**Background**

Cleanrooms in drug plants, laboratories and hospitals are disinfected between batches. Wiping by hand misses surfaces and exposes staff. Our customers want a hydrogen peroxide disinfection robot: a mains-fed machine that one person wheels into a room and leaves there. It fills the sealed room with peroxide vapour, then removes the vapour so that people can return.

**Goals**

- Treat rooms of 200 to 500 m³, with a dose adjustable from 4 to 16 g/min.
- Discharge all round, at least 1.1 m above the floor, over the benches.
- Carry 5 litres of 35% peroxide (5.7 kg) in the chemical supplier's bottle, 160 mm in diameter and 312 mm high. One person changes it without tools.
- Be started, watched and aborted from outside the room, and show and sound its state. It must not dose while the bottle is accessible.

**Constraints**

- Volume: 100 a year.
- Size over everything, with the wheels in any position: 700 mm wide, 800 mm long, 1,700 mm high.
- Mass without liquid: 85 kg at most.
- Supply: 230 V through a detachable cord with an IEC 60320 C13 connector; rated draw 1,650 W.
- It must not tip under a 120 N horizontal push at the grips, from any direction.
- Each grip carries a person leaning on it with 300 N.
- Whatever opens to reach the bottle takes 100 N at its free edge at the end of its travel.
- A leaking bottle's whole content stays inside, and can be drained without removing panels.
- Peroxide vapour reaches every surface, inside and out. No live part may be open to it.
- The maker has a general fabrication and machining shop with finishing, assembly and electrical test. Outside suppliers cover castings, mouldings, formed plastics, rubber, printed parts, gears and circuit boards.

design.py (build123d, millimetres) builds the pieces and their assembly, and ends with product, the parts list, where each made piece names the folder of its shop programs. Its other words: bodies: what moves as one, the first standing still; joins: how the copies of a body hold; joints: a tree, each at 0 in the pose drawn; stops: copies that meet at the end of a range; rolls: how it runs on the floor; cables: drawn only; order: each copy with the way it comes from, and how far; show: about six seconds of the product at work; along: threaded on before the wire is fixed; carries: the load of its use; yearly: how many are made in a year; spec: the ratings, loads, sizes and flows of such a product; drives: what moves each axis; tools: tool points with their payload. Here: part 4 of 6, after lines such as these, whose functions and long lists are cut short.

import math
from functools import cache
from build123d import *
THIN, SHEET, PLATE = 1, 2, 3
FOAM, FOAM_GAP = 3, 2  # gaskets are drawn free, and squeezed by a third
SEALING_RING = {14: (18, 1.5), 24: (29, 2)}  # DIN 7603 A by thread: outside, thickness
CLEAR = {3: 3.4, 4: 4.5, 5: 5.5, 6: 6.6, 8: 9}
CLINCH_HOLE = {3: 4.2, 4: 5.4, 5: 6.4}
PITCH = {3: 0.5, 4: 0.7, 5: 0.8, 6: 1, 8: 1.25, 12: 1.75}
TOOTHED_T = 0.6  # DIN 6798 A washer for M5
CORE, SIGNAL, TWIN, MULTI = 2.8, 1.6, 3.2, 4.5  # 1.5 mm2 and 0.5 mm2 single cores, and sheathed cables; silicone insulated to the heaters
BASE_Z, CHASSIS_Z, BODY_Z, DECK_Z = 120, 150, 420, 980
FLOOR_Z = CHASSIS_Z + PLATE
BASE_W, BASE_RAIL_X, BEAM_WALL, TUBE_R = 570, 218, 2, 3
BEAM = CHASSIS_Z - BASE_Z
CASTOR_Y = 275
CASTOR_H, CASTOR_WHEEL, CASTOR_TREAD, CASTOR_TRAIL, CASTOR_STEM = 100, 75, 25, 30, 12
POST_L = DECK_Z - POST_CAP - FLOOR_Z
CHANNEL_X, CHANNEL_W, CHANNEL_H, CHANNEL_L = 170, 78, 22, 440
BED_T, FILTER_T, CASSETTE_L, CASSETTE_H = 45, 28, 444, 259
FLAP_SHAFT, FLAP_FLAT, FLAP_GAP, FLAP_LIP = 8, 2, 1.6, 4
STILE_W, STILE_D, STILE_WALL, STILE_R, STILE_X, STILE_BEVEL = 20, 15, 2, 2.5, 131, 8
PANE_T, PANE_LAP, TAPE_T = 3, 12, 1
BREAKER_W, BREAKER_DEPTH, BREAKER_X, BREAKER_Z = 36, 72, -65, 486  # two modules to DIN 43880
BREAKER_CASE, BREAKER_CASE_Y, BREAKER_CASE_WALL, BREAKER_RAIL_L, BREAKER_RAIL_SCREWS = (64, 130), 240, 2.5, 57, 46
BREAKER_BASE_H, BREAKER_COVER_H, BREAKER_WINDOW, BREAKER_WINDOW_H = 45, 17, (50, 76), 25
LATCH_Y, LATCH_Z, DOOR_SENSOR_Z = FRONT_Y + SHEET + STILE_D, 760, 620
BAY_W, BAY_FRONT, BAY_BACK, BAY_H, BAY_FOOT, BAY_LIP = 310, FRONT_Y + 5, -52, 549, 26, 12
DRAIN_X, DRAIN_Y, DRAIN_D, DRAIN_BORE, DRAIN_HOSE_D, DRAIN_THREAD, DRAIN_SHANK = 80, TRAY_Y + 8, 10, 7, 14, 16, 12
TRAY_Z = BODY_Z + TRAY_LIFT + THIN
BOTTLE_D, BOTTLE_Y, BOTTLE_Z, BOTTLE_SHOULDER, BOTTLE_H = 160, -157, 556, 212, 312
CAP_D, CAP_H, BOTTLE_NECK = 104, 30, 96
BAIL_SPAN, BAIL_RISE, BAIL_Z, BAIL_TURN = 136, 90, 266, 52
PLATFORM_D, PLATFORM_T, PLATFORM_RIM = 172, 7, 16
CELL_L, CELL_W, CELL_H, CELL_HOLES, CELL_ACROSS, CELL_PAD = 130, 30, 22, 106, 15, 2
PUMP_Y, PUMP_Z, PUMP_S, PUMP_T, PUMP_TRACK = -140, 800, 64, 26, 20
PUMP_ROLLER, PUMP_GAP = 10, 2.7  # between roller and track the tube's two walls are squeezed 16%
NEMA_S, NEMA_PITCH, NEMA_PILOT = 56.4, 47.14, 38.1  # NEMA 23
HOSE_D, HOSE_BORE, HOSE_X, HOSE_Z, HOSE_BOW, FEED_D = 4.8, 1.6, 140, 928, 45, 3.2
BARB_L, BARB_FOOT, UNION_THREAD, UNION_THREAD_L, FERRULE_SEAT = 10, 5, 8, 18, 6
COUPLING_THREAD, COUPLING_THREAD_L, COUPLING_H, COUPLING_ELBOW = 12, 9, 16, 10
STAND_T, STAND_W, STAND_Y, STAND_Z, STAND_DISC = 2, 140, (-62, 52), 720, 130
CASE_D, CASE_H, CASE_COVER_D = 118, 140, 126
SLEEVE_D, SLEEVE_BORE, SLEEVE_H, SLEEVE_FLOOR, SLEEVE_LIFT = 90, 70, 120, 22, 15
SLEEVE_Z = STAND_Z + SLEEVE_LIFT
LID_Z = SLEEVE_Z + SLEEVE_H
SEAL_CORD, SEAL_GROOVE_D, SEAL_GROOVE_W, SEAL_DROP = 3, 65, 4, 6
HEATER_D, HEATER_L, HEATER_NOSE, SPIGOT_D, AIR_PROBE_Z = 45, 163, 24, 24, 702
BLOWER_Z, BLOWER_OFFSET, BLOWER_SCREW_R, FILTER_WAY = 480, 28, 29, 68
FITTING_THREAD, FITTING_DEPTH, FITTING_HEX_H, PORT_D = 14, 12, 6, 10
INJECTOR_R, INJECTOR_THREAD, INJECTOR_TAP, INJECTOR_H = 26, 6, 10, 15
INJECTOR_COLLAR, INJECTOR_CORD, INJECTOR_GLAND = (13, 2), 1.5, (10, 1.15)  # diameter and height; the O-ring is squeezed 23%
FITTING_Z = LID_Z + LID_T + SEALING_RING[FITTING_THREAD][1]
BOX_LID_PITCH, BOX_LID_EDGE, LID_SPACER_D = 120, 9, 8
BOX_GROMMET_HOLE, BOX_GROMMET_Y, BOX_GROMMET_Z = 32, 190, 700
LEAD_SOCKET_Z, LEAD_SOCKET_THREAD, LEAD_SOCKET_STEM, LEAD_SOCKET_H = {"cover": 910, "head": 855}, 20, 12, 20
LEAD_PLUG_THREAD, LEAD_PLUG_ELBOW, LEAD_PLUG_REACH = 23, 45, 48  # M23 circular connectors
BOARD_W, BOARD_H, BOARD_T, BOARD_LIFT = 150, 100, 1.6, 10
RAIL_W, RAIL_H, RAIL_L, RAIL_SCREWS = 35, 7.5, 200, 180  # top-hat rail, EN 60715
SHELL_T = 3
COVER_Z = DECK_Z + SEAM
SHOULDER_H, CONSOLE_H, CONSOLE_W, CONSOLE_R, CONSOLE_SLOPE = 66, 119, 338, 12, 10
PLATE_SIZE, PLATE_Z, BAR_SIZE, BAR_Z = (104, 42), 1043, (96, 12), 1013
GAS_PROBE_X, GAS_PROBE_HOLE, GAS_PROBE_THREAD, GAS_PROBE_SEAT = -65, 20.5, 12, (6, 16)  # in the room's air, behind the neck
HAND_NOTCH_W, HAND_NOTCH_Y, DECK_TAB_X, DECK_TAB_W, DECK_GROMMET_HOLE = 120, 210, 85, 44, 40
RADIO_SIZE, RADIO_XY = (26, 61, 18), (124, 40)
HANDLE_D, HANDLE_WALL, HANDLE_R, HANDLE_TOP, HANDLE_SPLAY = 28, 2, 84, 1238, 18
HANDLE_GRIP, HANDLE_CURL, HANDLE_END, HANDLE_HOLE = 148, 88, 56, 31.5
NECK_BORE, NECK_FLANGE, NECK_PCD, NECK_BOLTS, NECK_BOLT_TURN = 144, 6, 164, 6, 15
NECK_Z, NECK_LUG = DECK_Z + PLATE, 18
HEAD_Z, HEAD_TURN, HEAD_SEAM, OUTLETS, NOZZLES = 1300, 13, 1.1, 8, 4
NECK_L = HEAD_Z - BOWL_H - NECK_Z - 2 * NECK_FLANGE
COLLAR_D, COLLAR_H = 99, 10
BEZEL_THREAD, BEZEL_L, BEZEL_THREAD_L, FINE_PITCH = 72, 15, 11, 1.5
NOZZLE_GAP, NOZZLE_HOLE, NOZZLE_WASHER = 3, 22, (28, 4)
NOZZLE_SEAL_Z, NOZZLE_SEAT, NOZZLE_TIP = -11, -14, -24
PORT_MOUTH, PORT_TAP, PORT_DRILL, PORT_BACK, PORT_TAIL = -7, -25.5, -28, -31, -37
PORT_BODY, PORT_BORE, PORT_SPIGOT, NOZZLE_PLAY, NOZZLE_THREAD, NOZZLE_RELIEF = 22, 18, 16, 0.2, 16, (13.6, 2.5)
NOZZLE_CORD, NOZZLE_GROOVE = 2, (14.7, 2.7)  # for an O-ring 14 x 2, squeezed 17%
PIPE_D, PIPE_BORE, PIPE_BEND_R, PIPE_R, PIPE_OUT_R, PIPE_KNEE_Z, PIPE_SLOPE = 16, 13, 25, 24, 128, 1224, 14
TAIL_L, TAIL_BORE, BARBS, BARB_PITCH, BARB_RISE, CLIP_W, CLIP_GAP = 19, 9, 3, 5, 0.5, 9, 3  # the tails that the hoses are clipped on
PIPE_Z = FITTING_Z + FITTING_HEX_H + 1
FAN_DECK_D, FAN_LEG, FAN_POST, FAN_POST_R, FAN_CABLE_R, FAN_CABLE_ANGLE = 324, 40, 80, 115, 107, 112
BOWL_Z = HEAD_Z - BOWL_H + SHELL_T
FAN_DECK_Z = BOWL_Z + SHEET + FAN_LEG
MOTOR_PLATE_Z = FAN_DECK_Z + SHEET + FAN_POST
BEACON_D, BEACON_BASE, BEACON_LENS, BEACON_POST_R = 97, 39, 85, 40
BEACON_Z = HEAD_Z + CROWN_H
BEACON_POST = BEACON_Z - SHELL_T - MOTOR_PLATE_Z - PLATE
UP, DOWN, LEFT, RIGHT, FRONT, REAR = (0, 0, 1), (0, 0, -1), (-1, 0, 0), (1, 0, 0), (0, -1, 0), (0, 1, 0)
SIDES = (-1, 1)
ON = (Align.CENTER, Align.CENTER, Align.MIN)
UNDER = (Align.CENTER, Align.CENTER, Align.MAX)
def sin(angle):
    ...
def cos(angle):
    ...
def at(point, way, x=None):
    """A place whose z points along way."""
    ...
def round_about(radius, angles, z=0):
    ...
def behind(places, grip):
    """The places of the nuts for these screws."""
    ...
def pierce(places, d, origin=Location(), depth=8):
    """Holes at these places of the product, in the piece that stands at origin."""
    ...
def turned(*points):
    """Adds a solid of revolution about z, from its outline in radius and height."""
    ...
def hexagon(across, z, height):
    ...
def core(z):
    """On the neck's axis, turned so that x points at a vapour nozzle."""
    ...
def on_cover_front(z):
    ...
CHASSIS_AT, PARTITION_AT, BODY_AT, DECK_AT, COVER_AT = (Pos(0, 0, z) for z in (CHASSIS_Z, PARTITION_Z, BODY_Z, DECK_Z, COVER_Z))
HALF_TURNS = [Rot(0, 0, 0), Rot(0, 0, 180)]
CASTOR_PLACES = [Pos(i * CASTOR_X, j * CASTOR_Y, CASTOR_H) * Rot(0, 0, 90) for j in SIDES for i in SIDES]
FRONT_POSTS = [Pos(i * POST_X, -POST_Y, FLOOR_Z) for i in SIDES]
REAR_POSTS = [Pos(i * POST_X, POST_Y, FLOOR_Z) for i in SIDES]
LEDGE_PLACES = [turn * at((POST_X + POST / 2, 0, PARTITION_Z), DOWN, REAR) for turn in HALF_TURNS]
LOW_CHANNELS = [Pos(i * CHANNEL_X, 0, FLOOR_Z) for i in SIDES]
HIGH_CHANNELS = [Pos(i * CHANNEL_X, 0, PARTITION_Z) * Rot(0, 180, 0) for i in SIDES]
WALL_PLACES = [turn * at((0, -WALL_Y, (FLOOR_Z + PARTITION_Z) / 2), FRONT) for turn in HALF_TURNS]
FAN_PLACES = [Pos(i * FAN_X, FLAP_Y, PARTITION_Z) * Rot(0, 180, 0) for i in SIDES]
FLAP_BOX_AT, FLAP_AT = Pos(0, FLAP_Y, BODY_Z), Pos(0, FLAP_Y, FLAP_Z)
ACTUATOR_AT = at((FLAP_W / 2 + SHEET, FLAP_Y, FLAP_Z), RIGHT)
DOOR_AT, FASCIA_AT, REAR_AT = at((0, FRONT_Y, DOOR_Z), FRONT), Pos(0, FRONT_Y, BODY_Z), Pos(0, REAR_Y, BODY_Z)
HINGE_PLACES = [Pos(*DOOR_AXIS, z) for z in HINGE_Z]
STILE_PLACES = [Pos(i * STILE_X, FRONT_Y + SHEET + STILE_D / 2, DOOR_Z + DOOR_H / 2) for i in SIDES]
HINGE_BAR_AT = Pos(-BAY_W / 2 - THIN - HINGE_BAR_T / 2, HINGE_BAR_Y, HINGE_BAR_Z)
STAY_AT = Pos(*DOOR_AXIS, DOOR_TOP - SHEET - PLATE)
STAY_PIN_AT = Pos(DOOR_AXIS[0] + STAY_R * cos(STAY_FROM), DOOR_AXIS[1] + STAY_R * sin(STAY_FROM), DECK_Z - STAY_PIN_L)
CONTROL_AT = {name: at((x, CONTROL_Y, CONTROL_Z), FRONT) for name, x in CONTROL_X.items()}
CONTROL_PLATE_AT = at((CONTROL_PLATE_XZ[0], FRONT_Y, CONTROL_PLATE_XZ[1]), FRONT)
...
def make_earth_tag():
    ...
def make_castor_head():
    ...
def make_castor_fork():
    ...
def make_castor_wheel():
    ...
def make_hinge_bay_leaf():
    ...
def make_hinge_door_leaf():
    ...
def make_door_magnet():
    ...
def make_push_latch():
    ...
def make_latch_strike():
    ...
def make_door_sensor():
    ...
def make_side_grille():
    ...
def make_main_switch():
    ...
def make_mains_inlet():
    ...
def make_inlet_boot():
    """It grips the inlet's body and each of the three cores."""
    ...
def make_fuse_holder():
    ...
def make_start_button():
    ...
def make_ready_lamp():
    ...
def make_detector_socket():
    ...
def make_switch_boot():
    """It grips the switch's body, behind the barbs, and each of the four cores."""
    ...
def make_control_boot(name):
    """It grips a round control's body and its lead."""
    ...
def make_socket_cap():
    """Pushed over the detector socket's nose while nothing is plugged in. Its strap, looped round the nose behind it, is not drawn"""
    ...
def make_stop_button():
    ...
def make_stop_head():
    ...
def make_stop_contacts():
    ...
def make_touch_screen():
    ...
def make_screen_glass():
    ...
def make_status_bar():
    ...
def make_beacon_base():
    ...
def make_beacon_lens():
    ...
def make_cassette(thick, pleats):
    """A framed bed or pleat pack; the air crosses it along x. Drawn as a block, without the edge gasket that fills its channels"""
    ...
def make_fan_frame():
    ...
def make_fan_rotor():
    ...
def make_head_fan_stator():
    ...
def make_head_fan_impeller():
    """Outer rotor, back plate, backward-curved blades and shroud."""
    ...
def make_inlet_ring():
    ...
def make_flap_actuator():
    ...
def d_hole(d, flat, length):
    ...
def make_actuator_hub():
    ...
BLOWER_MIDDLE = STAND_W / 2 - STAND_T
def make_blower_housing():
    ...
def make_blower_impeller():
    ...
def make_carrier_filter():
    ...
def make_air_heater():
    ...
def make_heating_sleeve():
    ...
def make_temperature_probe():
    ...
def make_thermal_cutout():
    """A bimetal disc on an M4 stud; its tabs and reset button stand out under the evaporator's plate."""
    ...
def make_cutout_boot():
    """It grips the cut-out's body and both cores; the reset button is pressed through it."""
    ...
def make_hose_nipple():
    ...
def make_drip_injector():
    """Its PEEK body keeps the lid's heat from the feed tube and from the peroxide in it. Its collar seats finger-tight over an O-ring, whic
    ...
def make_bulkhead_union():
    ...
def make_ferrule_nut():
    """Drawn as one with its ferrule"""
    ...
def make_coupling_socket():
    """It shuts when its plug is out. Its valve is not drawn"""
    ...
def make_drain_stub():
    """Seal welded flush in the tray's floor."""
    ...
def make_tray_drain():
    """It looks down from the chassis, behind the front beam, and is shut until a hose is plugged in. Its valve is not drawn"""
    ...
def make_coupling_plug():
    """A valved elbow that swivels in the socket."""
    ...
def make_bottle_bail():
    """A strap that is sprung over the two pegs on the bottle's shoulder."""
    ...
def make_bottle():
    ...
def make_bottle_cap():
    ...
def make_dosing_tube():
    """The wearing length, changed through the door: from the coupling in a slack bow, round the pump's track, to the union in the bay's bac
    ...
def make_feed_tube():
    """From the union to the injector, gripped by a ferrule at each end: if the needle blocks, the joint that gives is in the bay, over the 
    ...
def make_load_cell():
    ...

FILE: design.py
def make_pump_motor():
    with BuildPart() as motor:
        Box(NEMA_S, NEMA_S, 56, align=UNDER)
        chamfer(motor.edges().filter_by(Axis.Z), 4)
        with Locations((0, 0, -5)):
            with GridLocations(NEMA_PITCH + 6, NEMA_PITCH + 6, 2, 2):
                Box(15.6, 15.6, 51, align=UNDER, mode=Mode.SUBTRACT)
        with GridLocations(NEMA_PITCH, NEMA_PITCH, 2, 2):
            Cylinder(5.1 / 2, 5, align=UNDER, mode=Mode.SUBTRACT)
        Cylinder(NEMA_PILOT / 2, 1.6, align=ON)
        pierce([Pos(0, 0, 1.6)], 8.1, depth=46.8)
    return motor.part


def make_pump_shaft():
    with BuildPart() as shaft:
        with Locations((0, 0, 21)):
            Cylinder(4, 66, align=UNDER)
            chamfer(shaft.edges().sort_by(Axis.Z)[-1], 0.5)
            with Locations((0, 3.5, 0)):
                Box(8, 2, 15, align=(Align.CENTER, Align.MIN, Align.MAX), mode=Mode.SUBTRACT)
    return shaft.part


def make_pump_head():
    with BuildPart() as head:
        with BuildSketch():
            RectangleRounded(PUMP_S, PUMP_S, 8)
        extrude(amount=PUMP_T)
        with Locations((0, 0, 4)):
            Cylinder(PUMP_TRACK + HOSE_D / 2, PUMP_T, align=ON, mode=Mode.SUBTRACT)
        with Locations([Location((i * PUMP_TRACK, 0, BAY_W / 2 - HOSE_X), (-90, 0, 0)) for i in SIDES]):
            Cylinder(HOSE_D / 2, PUMP_S, align=ON, mode=Mode.SUBTRACT)
        Cylinder(NEMA_PILOT / 2 + 0.1, 1.5, align=ON, mode=Mode.SUBTRACT)
        Cylinder(5, PUMP_T, mode=Mode.SUBTRACT)
        pierce([place * Pos(0, 0, -5 - THIN) for place in PUMP_SCREWS], 4, PUMP_AT, 9)
        pierce([place * Pos(0, 0, -2) for place in PUMP_COVER_SCREWS], 3, PUMP_AT)
    return head.part


def make_pump_cover():
    with BuildPart() as cover:
        with BuildSketch(Plane.XY.offset(PUMP_T)):
            RectangleRounded(PUMP_S, PUMP_S, 8)
        extrude(amount=2)
        pierce(PUMP_COVER_SCREWS, CLEAR[3], PUMP_AT, 2)
    return cover.part


def make_pump_rotor():
    """Three rollers pinch the tube against the track; they are drawn as one with the rotor, and the tube round"""
    with BuildPart() as rotor:
        with Locations((0, 0, 6)):
            Cylinder(7, 18, align=ON)
            with PolarLocations(PUMP_TRACK + HOSE_D / 2 - PUMP_GAP - PUMP_ROLLER / 2, 3, 30):
                Cylinder(PUMP_ROLLER / 2, 18, align=ON)
        with Locations((0, 0, 6), (0, 0, 22)):
            Cylinder(17, 2, align=ON)
        d_hole(8, 3.5, 21)
    return rotor.part


def make_power_supply():
    with BuildPart() as supply:
        with Locations((-8.5, 0, 0)):
            Box(198, 115, 30, align=ON)
        Box(215, 115, 1.5, align=ON)
        with Locations((98, -11.75, 0)):
            Box(15, 87, 17, align=ON)
            with GridLocations(0, 9.5, 1, 10):
                Box(15, 1.5, 25, align=ON)
        with Locations((-8.5, 0, 30)):
            with GridLocations(16, 34, 12, 3):
                Box(5, 26, 2, mode=Mode.SUBTRACT)
        pierce([place * Pos(0, 0, -SHEET) for place in SUPPLY_SCREWS], 4, SUPPLY_AT, 4)
    return supply.part


def make_heater_relay():
    with BuildPart() as relay:
        Box(60, 45, 23, align=ON)
        fillet(relay.edges().filter_by(Axis.Z), 2)
        with Locations((0, 0, 3)):
            with GridLocations(58, 0, 2, 1):
                Box(20, 10, 20, align=ON, mode=Mode.SUBTRACT)
        with Locations((0, 0, 14)):
            with GridLocations(54, 25.4, 2, 2):
                Box(17, 11, 9, align=ON, mode=Mode.SUBTRACT)
            with GridLocations(48.6, 25.4, 2, 2):
                Cylinder(3.5, 3.5, align=ON)
        with GridLocations(47.6, 0, 2, 1):
            Cylinder(CLEAR[4] / 2, 10, mode=Mode.SUBTRACT)
    return relay.part


def make_mounting_rail(length, screws):
    with BuildPart() as rail:
        with BuildSketch(Plane.YZ):
            Polygon((0, 0), (13.5, 0), (13.5, 6.5), (17.5, 6.5), (17.5, 7.5), (12.5, 7.5), (12.5, 1), (0, 1), align=None)
            mirror(about=Plane.YZ)
        extrude(amount=length / 2, both=True)
        pierce([Pos(i * screws / 2, 0, 1) for i in SIDES], CLEAR[5])
    return rail.part


def make_rail_module(width, depth, poles):
    """A modular unit to DIN 43880, clipped on the rail."""
    with BuildPart() as module:
        with BuildSketch(Plane.YZ):
            Polygon((0, 7.5), (17.5, 7.5), (17.5, 6.5), (16.7, 6.5), (17.7, 2), (42, 2), (42, depth - 18), (22.5, depth - 18), (22.5, depth), (0, depth), align=None)
            mirror(about=Plane.YZ)
        extrude(amount=width / 2, both=True)
        with Locations((0, 0, depth - 18)):
            with GridLocations(width / poles, 66, poles, 2):
                Cylinder(3, 10, mode=Mode.SUBTRACT)
    return module.part


def make_breaker():
    with BuildPart() as breaker:
        add(make_rail_module(BREAKER_W, BREAKER_DEPTH, 2))
        with Locations((0, -6, BREAKER_DEPTH)):
            Box(BREAKER_W - 6, 7, 7, align=ON)  # toggle
        with Locations((9, 14, BREAKER_DEPTH)):
            Box(9, 6, 2, align=ON)  # test button
    return breaker.part


def breaker_shell(outline, z, height, wall, floor):
    """Adds a hollow box that is closed below (-1) or above (1)."""
    with BuildSketch(Plane.XY.offset(z)) as outside:
        RectangleRounded(*outline, 4)
    extrude(outside.sketch, height)
    with BuildSketch(Plane.XY.offset(z - floor * wall)) as inside:
        RectangleRounded(*(size - 2 * wall for size in outline), 4 - wall)
    extrude(inside.sketch, height, mode=Mode.SUBTRACT)


def make_breaker_case():
    """Its two fixing holes are sealed by membranes, and so is an entry for each core."""
    entries = [at((i * BREAKER_W / 4, j * BREAKER_CASE[1] / 2, BREAKER_CASE_WALL + 27), (0, j, 0)) for i in SIDES for j in SIDES]
    with BuildPart() as case:
        breaker_shell(BREAKER_CASE, 0, BREAKER_BASE_H, BREAKER_CASE_WALL, -1)
        with Locations(entries):
            Cone(6, 4, 2, align=ON)
        pierce([place * Pos(0, 0, 2) for place in entries], CORE)
        pierce(BREAKER_CASE_SCREWS, CLEAR[4], BREAKER_CASE_AT)
    return case.part


def make_breaker_cover():
    """It hides the terminals. Its gasket is not drawn, and its four captive screws only by their heads"""
    top = BREAKER_BASE_H + BREAKER_COVER_H
    with BuildPart() as cover:
        breaker_shell(BREAKER_CASE, BREAKER_BASE_H, BREAKER_COVER_H, BREAKER_CASE_WALL, 1)
        with Locations((0, 0, top)):
            Box(BREAKER_W + 0.7, 45.7, 2 * BREAKER_CASE_WALL, mode=Mode.SUBTRACT)
            with GridLocations(BREAKER_CASE[0] - 14, BREAKER_CASE[1] - 14, 2, 2):
                Cylinder(3.5, 1.5, align=ON)
                Box(1, 7, 1.5, align=ON, mode=Mode.SUBTRACT)
    return cover.part


def make_breaker_window():
    """It swings up for the toggle and the test button, and is drawn latched on its gasket"""
    foot = BREAKER_BASE_H + BREAKER_COVER_H
    with BuildPart() as flap:
        breaker_shell(BREAKER_WINDOW, foot, BREAKER_WINDOW_H, SHEET, 1)
        with Locations((BREAKER_WINDOW[0] / 2 + 1.5, 0, foot + 2.5)):
            Cylinder(2.5, BREAKER_WINDOW[1] - 16, rotation=(90, 0, 0))  # hinge
        with Locations((-BREAKER_WINDOW[0] / 2, 0, foot)):
            Box(5, 18, 9, align=(Align.MAX, Align.CENTER, Align.MIN))  # catch
    return flap.part


def make_lead_socket():
    with BuildPart() as socket:
        add(hexagon(24, 0, 4))
        Cylinder(LEAD_PLUG_THREAD / 2, LEAD_SOCKET_H, align=ON)
        Cylinder(LEAD_SOCKET_THREAD / 2, LEAD_SOCKET_STEM, align=UNDER)
        pierce([Pos(0, 0, LEAD_SOCKET_H)], LEAD_PLUG_THREAD - 4, depth=12)
    return socket.part


def make_lead_plug():
    """An angled plug, drawn as one with its coupling ring"""
    with BuildPart() as plug:
        with Locations((0, 0, LEAD_SOCKET_H / 2)):
            Cylinder(LEAD_PLUG_THREAD / 2 + 2, 22, align=ON)
            Cylinder(11.5, LEAD_PLUG_ELBOW + 11.5 - LEAD_SOCKET_H / 2, align=ON)
            fillet(plug.edges().sort_by(Axis.Z)[-1], 1)
        with Locations(at((0, 0, LEAD_PLUG_ELBOW), RIGHT)):
            Cylinder(10, LEAD_PLUG_REACH, align=ON)
        Cylinder(LEAD_PLUG_THREAD / 2, LEAD_SOCKET_H, align=ON, mode=Mode.SUBTRACT)
    return plug.part


def make_radio():
    with BuildPart() as radio:
        Box(*RADIO_SIZE, align=ON)
        fillet(radio.edges().filter_by(Axis.Z), 3)
    return radio.part


def make_gas_probe_socket():
    seat, top = GAS_PROBE_SEAT
    with BuildPart() as socket:
        turned((0, -22), (10, -22), (10, 0), (13, 0), (13, seat), (GAS_PROBE_THREAD / 2, seat), (GAS_PROBE_THREAD / 2, top), (0, top))
    return socket.part


def make_gas_probe():
    """It comes off its socket from outside, for calibration."""
    seat, top = GAS_PROBE_SEAT
    with BuildPart() as probe:
        turned((0, top + 1), (GAS_PROBE_THREAD / 2, top + 1), (GAS_PROBE_THREAD / 2, seat), (9, seat), (9, 55), (7, 58), (0, 58))
    return probe.part


# ================================================================ assembly
def copies(piece, places):
    return [place * piece for place in places]


def lifted(places, z):
    return [place * Pos(0, 0, z) for place in places]


HANDLE_ENDS = [place * at((i * handle_corners()[-1][0], *handle_corners()[-1][1:]), (i * sin(HANDLE_SPLAY - HANDLE_CURL), cos(HANDLE_SPLAY - HANDLE_CURL), 0), UP) for i, place in zip(SIDES, HANDLE_PLACES)]
FITTING_PLACES = lifted(PIPE_PLACES, FITTING_Z - PIPE_Z)
NIPPLE_CLIPS = [place * Pos(0, 0, CLIP_GAP) * Rot(0, 0, -90) for place in PIPE_PLACES]
NOZZLE_CLIPS = lifted(NOZZLE_PLACES, PORT_TAIL - 1 - CLIP_GAP - CLIP_W)
DRAIN_HOSE_AT, DRAIN_HOSE_L = DRAIN_STUB_AT * Pos(0, 0, DRAIN_SHANK + 1), TRAY_Z - CHASSIS_Z - 2 * (DRAIN_SHANK + 1)
DRAIN_CLIPS = [DRAIN_HOSE_AT * Pos(0, 0, z) for z in (CLIP_GAP, DRAIN_HOSE_L - CLIP_GAP - CLIP_W)]
LEAD_SOCKET_NUTS = behind(LEAD_SOCKETS.values(), SHEET)
TUBE_CLIPS = [ELBOW_BARB_AT * Pos(0, 0, 2), UNION_AT * Pos(0, 0, BARB_FOOT + 2)]
INLET_NUTS = behind(INLET_SCREW_PLACES, 3 + SHEET)
COUPLER_Z, COUPLER_L = BLOWER_Z + 42, 46
CHANNEL_NUTS = lifted(LOW_STUDS, SHEET + PLATE) + lifted(FREE_STUDS, 2 * SHEET)
BAY_NUTS = lifted(BAY_STUDS, 2 * SHEET + THIN)
NUT_AT = {name: behind([place], THIN + SHEET)[0] for name, place in CONTROL_AT.items()}
FAN_NUTS, STAY_NUTS = behind(FAN_SCREWS, SHEET + 5), lifted(STAY_STUDS, SHEET + PLATE)
BOARD_STANDOFFS = lifted(BOARD_SCREWS, -BOARD_T - BOARD_LIFT)

if __name__ == "__main__":
    panel_screw = make_button_screw(5, 10)
    assembly = Compound(children=[
        *copies(make_base_beam(), [Pos(0, j * CASTOR_Y, BASE_Z + BEAM / 2) for j in SIDES]),  # Base beam
        *copies(make_base_rail(), [Pos(i * BASE_RAIL_X, 0, BASE_Z + BEAM / 2) * Rot(0, 0, 90) for i in SIDES]),  # Base rail
        *copies(make_beam_cap(), [at((i * BEAM_L / 2, j * CASTOR_Y, BASE_Z + BEAM / 2), (i, 0, 0)) for j in SIDES for i in SIDES]),  # Beam cap
        *copies(make_castor_socket(), CASTOR_PLACES),  # Castor socket
        CHASSIS_AT * make_chassis(),  # Chassis-1
        *copies(make_front_post(), FRONT_POSTS),  # Front post
        *copies(make_rear_post(), REAR_POSTS),  # Rear post
        *copies(make_post_sleeve(), HANDLE_NUTS),  # Post sleeve
        *copies(make_post_cap(), lifted(FRONT_POSTS + REAR_POSTS, POST_L)),  # Post cap
        *copies(make_ledge(), LEDGE_PLACES),  # Ledge
        *copies(make_weld_nut(), FRAME_NUTS),  # Frame nut
        *copies(make_rivet_nut(), RIVNUTS),  # Rivet nut
        *copies(make_castor_head(), CASTOR_PLACES),  # Castor head
        *copies(make_castor_fork(), CASTOR_PLACES),  # Castor fork
        *copies(make_castor_wheel(), CASTOR_PLACES),  # Castor wheel

        *copies(make_cassette_channel(), LOW_CHANNELS + HIGH_CHANNELS),  # Cassette channel
        *copies(make_clinch_stud(5, 16), LOW_STUDS + HIGH_STUDS),  # Channel stud
        *copies(make_lock_nut(5), CHANNEL_NUTS),  # Channel nut
        *copies(make_cassette(BED_T, 4), [Pos(i * (CHANNEL_X + FILTER_T / 2), 0, FLOOR_Z + SHEET + 1) for i in SIDES]),  # Catalyst bed
        *copies(make_cassette(FILTER_T, 20), [Pos(i * (CHANNEL_X - BED_T / 2), 0, FLOOR_Z + SHEET + 1) for i in SIDES]),  # Particle filter
        *copies(make_plenum_wall(), WALL_PLACES),  # Plenum wall
        *copies(make_plenum_gasket(), lifted(WALL_PLACES, -FOAM)),  # Plenum gasket
        *copies(make_button_screw(5, 16), WALL_SCREWS),  # Plenum screw
        PARTITION_AT * make_partition(),  # Partition-1
        *copies(make_clinch_nut(5), PARTITION_NUTS),  # Partition nut
        *copies(panel_screw, PARTITION_SCREWS),  # Partition screw
        PARTITION_GROMMET * make_grommet(12, 8, SHEET),  # Partition grommet-1
        *copies(make_clinch_stud(5, 16), EARTH_STUDS.values()),  # Earth stud
        *copies(make_ring(10, 5.3, TOOTHED_T), lifted(EARTH_AT.values(), SHEET)),  # Earth washer
        *copies(make_earth_tag(), lifted(EARTH_AT.values(), SHEET + TOOTHED_T)),  # Earth tag
        *copies(make_lock_nut(5), lifted(EARTH_AT.values(), SHEET + TOOTHED_T + THIN)),  # Earth nut
        *copies(make_fan_frame(), FAN_PLACES),  # Aeration fan frame
        *copies(make_fan_rotor(), FAN_PLACES),  # Aeration fan rotor
        *copies(make_button_screw(4, 16), FAN_SCREWS),  # Fan screw
        *copies(make_lock_nut(4), FAN_NUTS),  # Fan nut
        FLAP_BOX_AT * make_flap_housing(),  # Flap housing-1
        FLAP_BOX_AT * make_flap_housing_front(),  # Flap housing front-1
        *copies(make_button_screw(5, 8), FLAP_BOX_SCREWS),  # Flap housing screw
        *copies(make_flanged_bush(), BUSH_PLACES),  # Flap bush
        FLAP_AT * make_flap_shaft(),  # Flap shaft-1
        FLAP_AT * Pos(0, 0, FLAP_SHAFT / 2 - FLAP_FLAT + SHEET) * make_flap_seal(),  # Flap seal-1
        FLAP_AT * Pos(0, 0, FLAP_SHAFT / 2 - FLAP_FLAT) * make_flap_blade(),  # Flap blade-1
        *copies(make_button_screw(3, 8), FLAP_SCREWS),  # Flap screw
        ACTUATOR_AT * make_flap_actuator(),  # Flap actuator-1
        ACTUATOR_AT * make_actuator_hub(),  # Flap actuator hub-1
        *copies(make_clinch_stud(5, 16), ACTUATOR_STUDS),  # Actuator stud
        *copies(make_lock_nut(5), lifted(ACTUATOR_STUDS, SHEET + 3)),  # Actuator nut

        STAND_AT * make_blower_leg(),  # Blower leg-1
        STAND_AT * make_filter_leg(),  # Filter leg-1
        STAND_TOP_AT * make_evaporator_plate(),  # Evaporator plate-1
        core(STAND_Z) * make_insulating_case(),  # Insulating case-1
        LEAD_AT * make_grommet(12, 8, STAND_T),  # Heater lead grommet-1
        core(STAND_Z + 3) * make_ring(CASE_D - 2 * THIN, SLEEVE_D + 16, CASE_H - 5),  # Wool liner-1
        *copies(make_button_screw(5, 8), STAND_SCREWS),  # Stand screw
        *copies(make_ring(10, 5.3, SLEEVE_LIFT), SPACER_PLACES),  # Sleeve spacer
        *copies(make_cap_screw(5, 25), SLEEVE_SCREWS),  # Sleeve screw
        core(SLEEVE_Z) * make_flash_sleeve(),  # Flash sleeve-1
        core(SLEEVE_Z + 2) * make_heating_sleeve(),  # Band heater-1
        *copies(make_temperature_probe(), [PROBE_AT, AIR_PROBE_AT]),  # Temperature probe
        CUTOUT_AT * make_thermal_cutout(),  # Thermal cut-out-1
        CUTOUT_AT * make_cutout_boot(),  # Cut-out boot-1
        AIR_HEATER_AT * make_air_heater(),  # Air heater-1
        AIR_HEATER_AT * make_sealing_ring(HEATER_NOSE),  # Heater sealing ring-1
        core(LID_Z) * make_manifold_lid(),  # Manifold lid-1
        core(LID_Z - SEAL_DROP) * make_o_ring(SEAL_GROOVE_D - 1, SEAL_CORD),  # Lid seal-1
        *copies(make_cap_screw(4, 25), LID_SCREWS),  # Lid screw
        core(STAND_Z + CASE_H) * make_case_cover(),  # Case cover-1
        *copies(make_hose_nipple(), FITTING_PLACES),  # Hose nipple
        *copies(make_sealing_ring(FITTING_THREAD), lifted(FITTING_PLACES, -SEALING_RING[FITTING_THREAD][1])),  # Fitting sealing ring
        INJECTOR_AT * make_drip_injector(),  # Drip injector-1
        INJECTOR_AT * Pos(0, 0, INJECTOR_GLAND[1] / 2) * make_o_ring(INJECTOR_THREAD, INJECTOR_CORD),  # Injector sealing ring-1
        core(COUPLER_Z) * make_ring(30, SPIGOT_D, COUPLER_L),  # Air coupler-1
        *copies(make_hose_clip(30, 9), [core(COUPLER_Z + z) for z in (4, COUPLER_L - 13)]),  # Hose clip
        BLOWER_AT * make_blower_housing(),  # Blower housing-1
        BLOWER_AT * make_blower_impeller(),  # Blower impeller-1
        BLOWER_AT * Pos(0, 0, BLOWER_MIDDLE + 16) * make_carrier_filter(),  # Carrier filter-1
        *copies(make_button_screw(4, 6), BLOWER_SCREWS),  # Blower screw

        BODY_AT * make_bay_wall(),  # Bay wall-1
        BODY_AT * make_spill_tray(),  # Spill tray-1
        Pos(0, 0, BODY_Z + BAY_H) * make_bay_roof(),  # Bay roof-1
        *copies(make_roof_boss(), ROOF_BOSSES),  # Roof boss
        YOKE_AT * make_bottle_yoke(),  # Bottle yoke-1
        *copies(make_gate_pin(), GATE_PINS),  # Gate pin
        GATE_AT * make_bottle_gate(),  # Bottle gate-1
        HINGE_BAR_AT * make_hinge_bar(),  # Hinge bar-1
        *copies(make_lock_nut(5), BAY_NUTS),  # Bay nut
        *copies(make_grommet(25, 19, THIN), FASCIA_GROMMETS),  # Harness grommet
        BAY_GROMMET * make_grommet(12, 8, THIN),  # Bay grommet-1
        UNION_AT * make_bulkhead_union(),  # Bulkhead union-1
        behind([UNION_AT], THIN)[0] * make_panel_nut(UNION_THREAD, 13, 4),  # Union nut-1
        DRAIN_STUB_AT * make_drain_stub(),  # Drain stub-1
        DRAIN_HOSE_AT * make_ring(DRAIN_HOSE_D, DRAIN_D, DRAIN_HOSE_L),  # Drain hose-1
        *copies(make_hose_clip(DRAIN_HOSE_D, CLIP_W), DRAIN_CLIPS),  # Drain clip
        DRAIN_AT * make_tray_drain(),  # Tray drain-1
        behind([DRAIN_AT], PLATE)[0] * make_panel_nut(DRAIN_THREAD, 19, 4),  # Drain nut-1
        *copies(make_clinch_stud(5, 16), BRIDGE_STUD_PLACES),  # Bridge stud
        BRIDGE_AT * make_scale_bridge(),  # Scale bridge-1
        *copies(make_lock_nut(5), lifted(BRIDGE_STUD_PLACES, THIN + PLATE)),  # Bridge nut
        CELL_AT * make_load_cell(),  # Load cell-1
        *copies(make_button_screw(6, 12), CELL_SCREWS),  # Cell screw
        OVERLOAD_SCREW * make_set_screw(),  # Overload screw-1
        OVERLOAD_NUT * make_panel_nut(6, 10, 5.2),  # Overload nut-1
        OVERLOAD_NUT * Pos(0, 0, 5.2) * make_panel_nut(6, 10, 3.2),  # Overload lock nut-1
        PLATFORM_AT * make_bottle_platform(),  # Bottle platform-1
        *copies(make_countersunk_screw(6, 16), PLATFORM_SCREWS),  # Platform screw
        BOTTLE_AT * make_bottle(),  # Bottle-1
        BOTTLE_AT * Pos(0, 0, BAIL_Z) * Rot(0, 0, BAIL_TURN) * make_bottle_bail(),  # Bottle bail-1
        BOTTLE_AT * make_bottle_cap(),  # Bottle cap-1
        COUPLING_AT * make_coupling_socket(),  # Coupling socket-1
        COUPLING_AT * make_coupling_plug(),  # Coupling plug-1
        PUMP_MOTOR_AT * make_pump_motor(),  # Pump motor-1
        PUMP_MOTOR_AT * make_pump_shaft(),  # Pump motor shaft-1
        PUMP_AT * make_pump_head(),  # Pump head-1
        PUMP_AT * make_pump_rotor(),  # Pump rotor-1
        PUMP_AT * make_pump_cover(),  # Pump cover-1
        *copies(make_button_screw(3, 8), PUMP_COVER_SCREWS),  # Pump cover screw
        *copies(make_cap_screw(4, 14), PUMP_SCREWS),  # Pump screw
        Pos(0, 0, 0) * make_dosing_tube(),  # Dosing tube-1
        *copies(make_ring(HOSE_D + 1, HOSE_D - 0.2, 4), TUBE_CLIPS),  # Tube clip
        Pos(0, 0, 0) * make_feed_tube(),  # Feed tube-1
        *copies(make_ferrule_nut(), FERRULE_NUTS),  # Ferrule nut

        FASCIA_AT * make_fascia(),  # Fascia-1
        BARRIER_AT * make_control_barrier(),  # Control barrier-1
        CONTROL_PLATE_AT * make_control_plate(),  # Control plate-1
        *copies(make_button_screw(5, 8), FASCIA_SCREWS),  # Fascia screw
        *copies(make_clinch_nut(5), FASCIA_NUTS),  # Fascia nut
        CONTROL_AT["switch"] * make_main_switch(),  # Main switch-1
        CONTROL_AT["fuse"] * make_fuse_holder(),  # Fuse holder-1
        NUT_AT["fuse"] * make_panel_nut(12.5, 15, 3),  # Fuse holder nut-1
        CONTROL_AT["start"] * make_start_button(),  # Start button-1
        NUT_AT["start"] * make_ring(28, 22.4, TOOTHED_T),  # Start button washer-1
        NUT_AT["start"] * Pos(0, 0, TOOTHED_T) * make_panel_nut(22, 25, 3),  # Start button nut-1
        CONTROL_AT["lamp"] * make_ready_lamp(),  # Ready lamp-1
        CONTROL_AT["socket"] * make_detector_socket(),  # Detector socket-1
        CONTROL_AT["switch"] * make_switch_boot(),  # Switch boot-1
        CONTROL_AT["fuse"] * make_control_boot("fuse"),  # Fuse boot-1
        CONTROL_AT["start"] * make_control_boot("start"),  # Start boot-1
        CONTROL_AT["lamp"] * make_control_boot("lamp"),  # Lamp boot-1
        CONTROL_AT["socket"] * make_control_boot("socket"),  # Socket boot-1
        CONTROL_AT["socket"] * make_socket_cap(),  # Socket cap-1
        *copies(make_ring(21, 16.4, TOOTHED_T), [NUT_AT["lamp"], NUT_AT["socket"]]),  # Panel washer
        *copies(make_panel_nut(16, 19, 2.5), lifted([NUT_AT["lamp"], NUT_AT["socket"]], TOOTHED_T)),  # Panel nut
        DOOR_AT * make_door(),  # Door-1

        *copies(make_door_stile(), STILE_PLACES),  # Door stile
        DOOR_AT * Pos(0, 0, -SHEET - TAPE_T) * make_glazing_tape(),  # Glazing tape-1
        DOOR_AT * Pos(0, 0, -SHEET - TAPE_T - PANE_T) * make_window_pane(),  # Window pane-1
        STAY_AT * make_door_stay(),  # Door stay-1
        *copies(make_hinge_bay_leaf(), HINGE_PLACES),  # Hinge bay leaf
        *copies(make_hinge_door_leaf(), HINGE_PLACES),  # Hinge door leaf
        *copies(make_button_screw(4, 10), HINGE_DOOR_SCREWS + HINGE_BAY_SCREWS),  # Hinge screw
        *copies(make_clinch_stud(4, 12), STAY_STUDS),  # Stay stud
        *copies(make_clinch_nut(4), HINGE_NUTS),  # Hinge nut
        *copies(make_lock_nut(4), STAY_NUTS),  # Door nut
        DOOR_MAGNET_AT * make_door_magnet(),  # Door magnet-1
        at((STILE_X, LATCH_Y, LATCH_Z), REAR) * make_latch_strike(),  # Latch strike-1
        LATCH_AT * make_push_latch(),  # Push latch-1
        *copies(make_button_screw(3, 8), LATCH_SCREWS),  # Latch screw
        DOOR_SENSOR_AT * make_door_sensor(),  # Door sensor-1
        behind([DOOR_SENSOR_AT], THIN)[0] * make_panel_nut(8, 13, 4),  # Door sensor nut-1

        BOX_AT * make_electrical_box(),  # Electrical box-1
        BOX_FLANGE_AT * make_box_flange(),  # Box flange-1
        *copies(make_clinch_nut(4), BOX_NUTS + BOX_FLANGE_NUTS),  # Box nut
        *copies(make_button_screw(5, 16), BOX_SCREWS),  # Box screw
        *copies(make_grommet(BOX_GROMMET_HOLE, 24, SHEET), BOX_GROMMETS),  # Box grommet
        *copies(make_lead_socket(), LEAD_SOCKETS.values()),  # Lead socket
        *copies(make_panel_nut(LEAD_SOCKET_THREAD, 24, 4), LEAD_SOCKET_NUTS),  # Lead socket nut
        *copies(make_lead_plug(), LEAD_SOCKETS.values()),  # Lead plug
        SUPPLY_AT * make_power_supply(),  # Power supply-1
        *copies(make_button_screw(4, 5), SUPPLY_SCREWS),  # Supply screw
        *copies(make_heater_relay(), RELAY_PLACES),  # Heater relay
        RAIL_AT * make_mounting_rail(RAIL_L, RAIL_SCREWS),  # Mounting rail-1
        *copies(make_button_screw(4, 10), RELAY_SCREWS + RAIL_SCREW_PLACES),  # Gear screw
        MODULE_AT["filter"] * make_rail_module(45, 62, 3),  # Mains filter-1
        MODULE_AT["contactor"] * make_rail_module(36, 66, 3),  # Heater contactor-1
        MODULE_AT["terminals"] * make_rail_module(45, 48, 5),  # Earth terminal block-1
        *copies(make_clinch_standoff(3, CLINCH_HOLE[3], BOARD_LIFT), BOARD_STANDOFFS),  # Board standoff
        BOARD_AT * make_controller_board(),  # Controller board-1
        *copies(make_button_screw(3, 8), BOARD_SCREWS),  # Board screw
        *copies(make_ring(LID_SPACER_D, 4.3, FOAM_GAP), lifted(BOX_LID_SCREWS, -SHEET - FOAM_GAP)),  # Box lid spacer
        BOX_LID_AT * Pos(0, 0, FOAM_GAP - FOAM) * make_box_gasket(),  # Box gasket-1
        BOX_LID_AT * Pos(0, 0, FOAM_GAP) * make_box_lid(),  # Box lid-1
        *copies(make_button_screw(4, 10), BOX_LID_SCREWS),  # Box lid screw

        DECK_AT * make_deck(),  # Deck-1
        *copies(make_clinch_nut(5), DECK_NUTS),  # Deck nut
        *copies(panel_screw, DECK_SCREWS),  # Deck screw
        STAY_PIN_AT * make_stay_pin(),  # Stay pin-1
        STAY_PIN_SCREW * panel_screw,  # Stay pin screw-1
        DECK_GROMMET * make_grommet(DECK_GROMMET_HOLE, 32, PLATE),  # Deck grommet-1
        core(NECK_Z + NECK_FLANGE) * make_neck(),  # Neck-1
        NECK_FOOT_AT * make_neck_foot(),  # Neck foot-1
        core(NECK_Z + NECK_FLANGE + NECK_L) * make_neck_flange(),  # Neck flange-1
        *copies(make_button_screw(6, 10), NECK_SCREWS),  # Neck screw
        core(COVER_Z + CONSOLE_H) * make_neck_collar(),  # Neck collar-1
        COVER_AT * make_top_cover(),  # Top cover-1
        *copies(make_cover_boss(), COVER_BOSSES),  # Cover boss
        *copies(make_button_screw(5, 16), COVER_SCREWS),  # Cover screw
        POD_AT * make_screen_pod(),  # Screen pod-1
        *copies(make_tapping_screw(2.9, 9.5), POD_SCREW_PLACES),  # Pod screw
        POD_AT * SCREEN_ON_POD * make_touch_screen(),  # Touch screen-1
        POD_AT * SCREEN_ON_POD * make_screen_glass(),  # Touch screen glass-1
        on_cover_front(PLATE_Z) * make_nameplate(),  # Nameplate-1
        on_cover_front(BAR_Z) * make_status_bar(),  # Status bar-1
        STOP_AT * make_stop_button(),  # Emergency stop body-1
        STOP_AT * make_stop_head(),  # Emergency stop head-1
        behind([STOP_AT], SHELL_T)[0] * make_panel_nut(22, 26, 6),  # Emergency stop nut-1
        STOP_AT * make_stop_contacts(),  # Emergency stop contacts-1
        GAS_PROBE_AT * make_gas_probe(),  # Gas probe-1
        GAS_PROBE_AT * make_gas_probe_socket(),  # Gas probe socket-1
        behind([GAS_PROBE_AT], SHELL_T)[0] * make_panel_nut(20, 24, 4),  # Gas probe nut-1
        RADIO_AT * make_radio(),  # Radio module-1
        HANDLE_PLACES[0] * make_left_handle(),  # Left handle-1
        HANDLE_PLACES[1] * make_right_handle(),  # Right handle-1
        *copies(make_handle_plug(), HANDLE_ENDS),  # Handle plug
        *copies(make_handle_sleeve(), HANDLE_BOLTS),  # Handle sleeve
        *copies(make_cap_screw(8, 70), HANDLE_BOLTS),  # Handle bolt
        *copies(make_lock_nut(8), HANDLE_NUTS),  # Handle nut

        BOWL_AT * make_lower_shell(),  # Lower shell-1
        core(BOWL_Z) * make_clamp_ring(),  # Clamp ring-1
        *copies(make_hexagon_post(6, 10, FAN_LEG, 12), FAN_LEGS),  # Fan leg
        *copies(make_vapour_hose(), PIPE_PLACES),  # Vapour hose
        *copies(make_pipe_lagging(), PIPE_PLACES),  # Pipe lagging
        *copies(make_hose_clip(PIPE_D, CLIP_W), NIPPLE_CLIPS + NOZZLE_CLIPS),  # Vapour hose clip
        core(FAN_DECK_Z) * make_fan_deck(),  # Fan deck-1
        *copies(make_clinch_nut(5), FAN_DECK_NUTS),  # Fan deck nut
        *copies(make_nozzle_stand(), PORT_STANDS),  # Nozzle stand
        *copies(make_nozzle_socket(), NOZZLE_PLACES),  # Nozzle socket
        *copies(make_socket_lagging(), lifted(NOZZLE_PLACES, PORT_BACK)),  # Socket lagging
        *copies(make_button_screw(5, 8), PORT_STAND_SCREWS),  # Nozzle stand screw
        FAN_GROMMET * make_grommet(20, 15, SHEET),  # Fan grommet-1
        core(FAN_DECK_Z + SHEET) * make_inlet_ring(),  # Inlet ring-1
        *copies(make_button_screw(6, 12), FAN_DECK_SCREWS),  # Fan deck screw
        *copies(make_hexagon_post(6, 10, FAN_POST), FAN_POSTS),  # Fan post
        *copies(make_button_screw(6, 12), FAN_POST_SCREWS),  # Fan post screw
        core(MOTOR_PLATE_Z) * make_motor_plate(),  # Motor plate-1
        core(MOTOR_PLATE_Z) * make_head_fan_stator(),  # Head fan stator-1
        core(MOTOR_PLATE_Z) * make_head_fan_impeller(),  # Head fan impeller-1
        *copies(make_button_screw(4, 8), MOTOR_SCREWS),  # Motor screw
        *copies(make_clinch_nut(4), BEACON_POST_NUTS),  # Beacon post nut
        *copies(make_hexagon_post(4, 7, BEACON_POST, 6), BEACON_POSTS),  # Beacon post
        *copies(make_backing_ring(), OUTLET_PLACES),  # Backing ring
        *copies(make_seam_tape(), [HEAD_AT * place for place in round_about(0, range(0, 360, 360 // OUTLETS), -HEAD_SEAM / 2)]),  # Seam tape
        *copies(make_outlet_collar(), OUTLET_PLACES),  # Outlet collar
        *copies(make_outlet_guard(), lifted(OUTLET_PLACES, COLLAR_H - BEZEL_L - GUARD_FLANGE)),  # Outlet guard
        *copies(make_outlet_bezel(), lifted(OUTLET_PLACES, COLLAR_H)),  # Outlet bezel
        HEAD_AT * make_upper_shell(),  # Upper shell-1
        *copies(make_vapour_nozzle(), NOZZLE_PLACES),  # Vapour nozzle
        *copies(make_ring(NOZZLE_WASHER[0], PORT_BORE, NOZZLE_WASHER[1]), lifted(NOZZLE_PLACES, NOZZLE_GAP - NOZZLE_WASHER[1])),  # Nozzle washer
        *copies(make_o_ring(PORT_BORE - 2 * NOZZLE_CORD, NOZZLE_CORD), lifted(NOZZLE_PLACES, NOZZLE_SEAL_Z)),  # Nozzle seal
        core(BEACON_Z) * make_beacon_base(),  # Beacon base-1
        *copies(make_button_screw(4, 16), BEACON_SCREWS),  # Beacon screw
        core(BEACON_Z + BEACON_BASE) * make_beacon_lens(),  # Beacon lens-1

        *copies(make_skirt(), [CHASSIS_AT * turn for turn in HALF_TURNS]),  # Skirt
        *copies(panel_screw, SKIRT_SCREWS_LOW + SKIRT_SCREWS_HIGH),  # Skirt screw
        *copies(make_side_panel(), [BODY_AT * turn for turn in HALF_TURNS]),  # Side panel
        *copies(make_side_grille(), GRILLE_PLACES),  # Side grille
        *copies(panel_screw, SIDE_SCREWS_LOW + SIDE_SCREWS_HIGH),  # Side screw
        REAR_AT * make_rear_panel(),  # Rear panel-1
        INLET_AT * make_mains_inlet(),  # Mains inlet-1
        *copies(make_countersunk_screw(3, 12), INLET_SCREW_PLACES),  # Inlet screw
        *copies(make_lock_nut(3), INLET_NUTS),  # Inlet nut
        INLET_AT * make_inlet_boot(),  # Inlet boot-1
        BRACKET_AT * make_breaker_bracket(),  # Breaker bracket-1
        *copies(make_button_screw(5, 8), BRACKET_SCREWS),  # Bracket screw
        *copies(make_clinch_nut(4), BRACKET_NUTS),  # Breaker nut
        BREAKER_CASE_AT * make_breaker_case(),  # Breaker case-1
        BREAKER_AT * make_mounting_rail(BREAKER_RAIL_L, BREAKER_RAIL_SCREWS),  # Breaker rail-1
        *copies(make_button_screw(4, 8), BREAKER_CASE_SCREWS),  # Breaker case screw
        BREAKER_AT * make_breaker(),  # Residual-current breaker-1
        BREAKER_CASE_AT * make_breaker_cover(),  # Breaker cover-1
        BREAKER_CASE_AT * make_breaker_window(),  # Breaker window-1
        *copies(panel_screw, REAR_SCREWS_LOW + REAR_SCREWS_HIGH),  # Rear screw
    ])


# ================================================================ product
AL, STEEL, STEEL_316, BAR_AL = "aluminium 5052-H32", "stainless steel 304", "stainless steel 316", "aluminium 6061-T6"
GREY, COVER_GREY, HEAD_GREY, BAY_GREY = "#8f9598 paint", "#9a9e9c paint", "#b9bbb5 paint", "#4a4e52 paint"
YELLOW, BLACK, BRIGHT, ALU = "#b5bd2b paint", "#0e0e10 paint", "stainless steel", "aluminium"
DARK, LIGHT, WHITE = "black plastic", "light grey plastic", "white plastic"
PEROXIDE_KG = 5.7


def xyz(point):
    return [round(v, 3) + 0.0 for v in Vector(point)]


def spot(place, x=0, y=0, z=0):
    return (place * Pos(x, y, z)).position


def axis_of(place):
    return xyz(place.z_axis.direction)


def each(name, count, first=1):
    return [f"{name}-{k}" for k in range(first, count + 1)]


def thread(male, d, start, end, pitch=None):
    return {"male": male, "d": d, "pitch": pitch or PITCH[d], "from": xyz(start), "to": xyz(end)}


def stem(d, start, end, pitch=None):
    return [thread(True, d, (0, 0, start), (0, 0, end), pitch)]


def bore(d, start, end, pitch=None):
    return [thread(False, d, (0, 0, start), (0, 0, end), pitch)]


def tapped(screws, d, grip, depth, origin):
    """The holes that these screws enter, in the unit that stands at origin."""
    return [thread(False, d, spot(origin.inverse() * place, z=-grip), spot(origin.inverse() * place, z=-grip - depth)) for place in screws]


def unit(name, material, finish, grams, threads=None, **more):
    return {"bought": name, "material": material, "finish": finish, "grams": grams, **({"threads": threads} if threads else {}), **more}


def sealing_ring(d):
    outside, t = SEALING_RING[d]
    return unit(f"flat sealing ring DIN 7603 {d} x {outside} x {t}, aluminium", "aluminium 1050-H14", ALU, round((outside ** 2 - d ** 2) * t / 470, 1))


def soft_washer(d, outside, t):
    return unit(f"silicone sealing washer {d} x {outside} x {t}", "silicone", "black rubber", round((outside ** 2 - d ** 2) * t / 1100, 1))


def o_ring(inside, cord):
    return {"bought": f"ORING {inside}x{cord}", "material": "rubber FKM", "finish": "#5a3a2a rubber"}


def earth(piece, *points):
    """The studs, washers, tags or nuts of these earth points."""
    return [f"Earth {piece}-{list(EARTH_AT).index(point) + 1}" for point in points]


def cable_entry(hole):
    """Each cable pierces a membrane of its own, which grips and seals it; drawn as one open bore"""
    return unit(f"round cable entry plate with membrane grommets and strain relief, snap-in, hole {hole}", "rubber EPDM", "grey rubber", round(hole * hole / 130, 1), flexible=True)


def grommet(hole, inside, panel, rubber="rubber EPDM"):
    return unit(f"push-in grommet, hole {hole}, bore {inside}, panel {panel}", rubber, "black rubber", round(hole * hole / 250, 1), flexible=True)


MADE = {
    (STEEL, BRIGHT): ["Base beam", "Base rail", "Beam cap", "Castor socket", "Chassis", "Front post", "Rear post", "Post cap", "Ledge", "Flap shaft",
                      "Blower leg", "Filter leg", "Evaporator plate", "Insulating case", "Scale bridge", "Door stay", "Stay pin", "Left handle", "Right handle", "Post sleeve", "Handle sleeve"],
    (STEEL, HEAD_GREY): ["Neck", "Neck flange", "Neck foot"],
    (STEEL_316, BAY_GREY): ["Bay wall", "Spill tray", "Bay roof", "Hinge bar", "Roof boss", "Bottle yoke"],
    (STEEL_316, BRIGHT): ["Nozzle socket", "Nozzle stand"],
    (AL, ALU): ["Cassette channel", "Plenum wall", "Partition", "Flap housing", "Flap housing front", "Flap blade", "Electrical box", "Box lid",
                "Deck", "Nameplate", "Clamp ring", "Fan deck", "Motor plate", "Box flange", "Breaker bracket"],
    (AL, GREY): ["Side panel", "Rear panel"],
    (AL, YELLOW): ["Door", "Fascia", "Control plate", "Control barrier"],
    ("aluminium 6063-T6", YELLOW): ["Door stile"],
    (AL, BLACK): ["Skirt"],
    (BAR_AL, ALU): ["Flash sleeve", "Manifold lid", "Bottle platform", "Outlet bezel"],
    (BAR_AL, "black anodised aluminium"): ["Outlet collar"],
    ("ABS", HEAD_GREY): ["Upper shell", "Lower shell"],
    ("ABS", COVER_GREY): ["Top cover"],
    ("ABS", LIGHT): ["Cover boss"],
    ("ABS", DARK): ["Outlet guard", "Backing ring"],
    ("PA12", BLACK): ["Screen pod"],
    ("PTFE", DARK): ["Vapour nozzle"],
    ("acrylic", "clear"): ["Window pane"],
    ("PET", "clear"): ["Bottle gate"],
    ("foam", "black foam"): ["Plenum gasket", "Box gasket", "Glazing tape"],
    ("silicone", "white rubber"): ["Flap seal", "Case cover"],
    ("rubber EPDM", "black rubber"): ["Neck collar"],
    ("FR4", "green plastic"): ["Controller board"],
}
# All fasteners are A2. Castor stems and the screws of hinges, stay pin, flap, pump, head fan, nozzle stands and electrical gear are set with medium thread lock.
# None goes on or near ABS, PC or acrylic, which it cracks: fan legs and blower screws have a dry locking patch, and the outlet bezels go in dry.
STANDARD = {
    "ISO7380 M3x8": ["Flap screw", "Latch screw", "Board screw", "Pump cover screw"],
    "ISO7380 M4x5": ["Supply screw"],
    "ISO7380 M4x6": ["Blower screw"],
    "ISO7380 M4x8": ["Motor screw", "Breaker case screw"],
    "ISO7380 M4x10": ["Gear screw", "Box lid screw", "Hinge screw"],
    "ISO7380 M4x16": ["Beacon screw", "Fan screw"],
    "ISO7380 M5x8": ["Flap housing screw", "Stand screw", "Fascia screw", "Bracket screw", "Nozzle stand screw"],
    "ISO7380 M5x10": ["Partition screw", "Deck screw", "Skirt screw", "Side screw", "Rear screw", "Stay pin screw"],
    "ISO7380 M5x16": ["Plenum screw", "Box screw", "Cover screw"],
    "ISO7380 M6x10": ["Neck screw"],
    "ISO7380 M6x12": ["Cell screw", "Fan deck screw", "Fan post screw"],
    "ISO4762 M4x14": ["Pump screw"],
    "ISO4762 M4x25": ["Lid screw"],
    "ISO4762 M5x25": ["Sleeve screw"],
    "ISO4762 M8x70": ["Handle bolt"],
    "ISO10642 M3x12": ["Inlet screw"],
    "ISO10642 M6x16": ["Platform screw"],
    "ISO4026 M6x20": ["Overload screw"],
    "ISO4032 M6": ["Overload nut"],
    "ISO4035 M6": ["Overload lock nut"],
    "ISO10511 M3": ["Inlet nut"],
    "ISO10511 M4": ["Fan nut", "Door nut"],
    "ISO7040 M5": ["Channel nut", "Earth nut", "Actuator nut", "Bay nut", "Bridge nut"],
    "ISO7040 M8": ["Handle nut"],
    "CLINCH M4": ["Box nut", "Beacon post nut", "Hinge nut", "Breaker nut"],
    "CLINCH M5": ["Partition nut", "Deck nut", "Fascia nut", "Fan deck nut"],
    "STUD M4x12": ["Stay stud"],
    "STUD M5x16": ["Channel stud", "Earth stud", "Actuator stud", "Bridge stud"],
    "STANDOFF M3x10": ["Board standoff"],
    "ISO2338 8x30": ["Gate pin"],
    "TAPPING 2.9x9.5": ["Pod screw"],
    "MAGNET 8x3": ["Door magnet"],
}
CASTOR = "swivel castor, stem or bolt hole 75 x 25, M12 x 25, brake, 60 kg"
AERATION_FAN = "axial fan 120 x 120 x 38 with brushless motor, 24 V 18 W, 4000 rpm, 290 m3/h, 180 Pa"
HEAD_FAN = "backward-curved EC radial fan 190 mm with brushless external rotor motor, 24 V 80 W, 3000 rpm, 650 m3/h"
BLOWER = "radial blower 80 mm with brushless motor, 24 V 50 W, 26000 rpm, 40 m3/h, 5 kPa"
ACTUATOR = "geared damper actuator 24 V 2 W, 2 N m, 90 deg in 10 s, two end switches"
STEPPER = "stepper motor NEMA 23, 56 long, D shaft 8, 1.2 N m, 1.5 A, sealed to IP65, epoxy coated"
PUMP = "peristaltic pump head, 3 rollers, for 1.6 x 1.6 tube, NEMA 23 mount"
HINGE = "lift-off flag hinge 80 x 52 x 2, swaged, hardened pin 4, left, stainless"
COUPLING = "self-sealing quick coupling, M12 x 1 socket and elbow plug for 1.6 bore tube, polypropylene with FKM seals"
STOP = "emergency stop button 22 mm, 40 mm head, twist release, 2 NC"
SCREEN = "7 inch serial touch panel, 24 V 5 W, snap-in"
BEACON = "LED beacon 97 mm, green, 24 V 3 W, with sounder"
BREAKER_BOX = "two-module enclosure 130 x 64 x 87, IP65, with membrane entries and hinged clear window"
BOUGHT = {
    "Rivet nut": unit("blind rivet nut M5, flat head, sheet 0.5-3, stainless", STEEL, BRIGHT, 2, bore(5, -6.5, -12)),
    "Frame nut": unit("hexagon weld nut DIN 929 M5, stainless", STEEL, BRIGHT, 2, bore(5, 0, 4)),
    "Castor head": unit(CASTOR, STEEL, BRIGHT, 69, stem(CASTOR_STEM, 0, 25)),
    "Castor fork": unit(CASTOR, STEEL, BRIGHT, 156),
    "Castor wheel": unit(CASTOR, "rubber", "grey rubber", 101),
    "Catalyst bed": unit("catalyst cassette 444 x 259 x 45, manganese dioxide on carbon, with edge gasket", "carbon", "#3a3a3c plastic", 2900),
    "Particle filter": unit("pleated panel filter F9, 444 x 259 x 28, with edge gasket", "paper", WHITE, 480),
    "Partition grommet": grommet(12, 8, SHEET),
    "Earth washer": unit("serrated lock washer DIN 6798 A 5.3, stainless", STEEL, BRIGHT, 0.2),
    "Earth tag": unit("crimp ring terminal M5, 1.5 mm2, tinned", "copper", "tin", 1),
    "Aeration fan frame": unit(AERATION_FAN, "PBT-GF30", DARK, 180),
    "Aeration fan rotor": unit(AERATION_FAN, "PBT-GF30", DARK, 124),
    "Flap bush": unit("flanged plain bush 8 x 10 x 5.5, flange 15, plastic", "PTFE", WHITE, 0.4),
    "Flap actuator": unit(ACTUATOR, "PC", "#e0701e plastic", 220),
    "Flap actuator hub": unit(ACTUATOR, "steel", "zinc steel", 45),
    "Heater lead grommet": grommet(12, 8, STAND_T, "silicone"),
    "Wool liner": unit("insulating jacket 116 x 106 x 135, mineral wool sewn shut in PTFE-coated glass cloth, 260 C", "felt", "#8d9094 plastic", 70),
    "Sleeve spacer": unit("steatite ceramic spacer 10 x 5.3 x 15", "ceramic", WHITE, 2.3),
    "Band heater": unit("mica band heater 90 x 70, 230 V 900 W, with thermostat and clamp screw", STEEL, BRIGHT, 230),
    "Thermal cut-out": unit("manual-reset bimetal thermal cut-out 200 C, 250 V 10 A, ceramic, M4 stud", "ceramic", WHITE, 10, stem(4, 0, 3 - CUTOUT_TAP)),
    "Cut-out boot": unit("silicone terminal boot 16 x 20, two lead holes, 220 C", "silicone", "#b5502e rubber", 2.5),
    "Temperature probe": unit("screw-in PT1000 temperature sensor M6", STEEL, BRIGHT, 8, stem(6, 0, 2 - PROBE_TAP)),
    "Air heater": unit("in-line air heater 230 V 500 W, M24 x 1.5 nose, M6 port, with thermostat and thermal fuse", STEEL, BRIGHT, 520,
                       stem(HEATER_NOSE, 0, SLEEVE_FLOOR - 2, 1.5) + tapped([AIR_PROBE_AT], 6, 0, PROBE_TAP, AIR_HEATER_AT)),
    "Lid seal": o_ring(SEAL_GROOVE_D - 1, SEAL_CORD),
    "Hose nipple": unit("barbed hose nipple M14 x 1.5 for 13 bore hose, 316", STEEL_316, BRIGHT, 30, stem(FITTING_THREAD, 0, -FITTING_DEPTH, 1.5)),
    "Heater sealing ring": sealing_ring(HEATER_NOSE),
    "Fitting sealing ring": sealing_ring(FITTING_THREAD),
    "Injector sealing ring": o_ring(INJECTOR_THREAD, INJECTOR_CORD),
    "Drip injector": unit("PEEK injection quill M6, 3.2 x 70, with O-ring collar and M8 x 1 ferrule port", "PEEK", "#c9b58a plastic", 2,
                          stem(INJECTOR_THREAD, 0, 1 - INJECTOR_TAP) + stem(UNION_THREAD, INJECTOR_COLLAR[1] + BARB_FOOT, INJECTOR_H, 1)),
    "Ferrule nut": unit("finger-tight nut M8 x 1 with ferrule for 3.2 tube, PEEK", "PEEK", "#c9b58a plastic", 1, bore(UNION_THREAD, 0, FERRULE_SEAT + 1, 1)),
    "Air coupler": unit("silicone hose 24 x 30, 46 long", "silicone", "#2a56a8 rubber", 14),
    "Hose clip": unit("worm-drive hose clip 20-32, DIN 3017, stainless", STEEL, BRIGHT, 13),
    "Blower housing": unit(BLOWER, "PC", DARK, 210, tapped(BLOWER_SCREWS, 4, STAND_T, 5, BLOWER_AT)),
    "Blower impeller": unit(BLOWER, "PC", DARK, 30),
    "Carrier filter": unit("push-on pleated intake filter H13, 60 x 45, neck 30", "rubber EPDM", WHITE, 35),  # glass paper pleats on a rubber neck, drawn solid
    "Harness grommet": cable_entry(25),
    "Bay grommet": grommet(12, 8, THIN),

    "Load cell": unit("single-point load cell 10 kg, 130 x 30 x 22, 2 mV/V, potted, IP67", "aluminium", ALU, 190,
                      tapped(CELL_SCREWS, 6, PLATE, CELL_H - PLATE, CELL_AT) + tapped(PLATFORM_SCREWS, 6, PLATFORM_T, CELL_H - PLATFORM_T, CELL_AT)),
    "Bottle": unit("HDPE bottle 5 l, 160 x 312, wide mouth", "HDPE", "#e9e8dc plastic", 240, stem(BOTTLE_NECK, BOTTLE_H - 20, BOTTLE_H, 4)),
    "Bottle bail": unit("carrying bail for a 5 l bottle", "HDPE", WHITE, 5, flexible=True),
    "Bottle cap": unit("screw cap 96 mm with vent membrane, PTFE dip tube and M12 x 1 port", "PP", DARK, 75,
                       bore(BOTTLE_NECK, CAP_TOP - CAP_H, BOTTLE_H, 4) + bore(COUPLING_THREAD, CAP_TOP, CAP_TOP - COUPLING_THREAD_L - 2, 1)),
    "Coupling socket": unit(COUPLING, "PP", DARK, 5, stem(COUPLING_THREAD, 0, -COUPLING_THREAD_L, 1)),
    "Coupling plug": unit(COUPLING, "PP", DARK, 2),
    "Drain stub": unit("weld-in barbed hose tail for 10 bore hose, 316", STEEL_316, BRIGHT, 11),
    "Drain hose": unit(f"silicone hose {DRAIN_D} x {DRAIN_HOSE_D}, platinum-cured, {DRAIN_HOSE_L} long", "silicone", "#ece6cf rubber", 22, tube=DRAIN_HOSE_D),
    "Drain clip": unit("worm-drive hose clip 10-16, DIN 3017, stainless", STEEL, BRIGHT, 9),
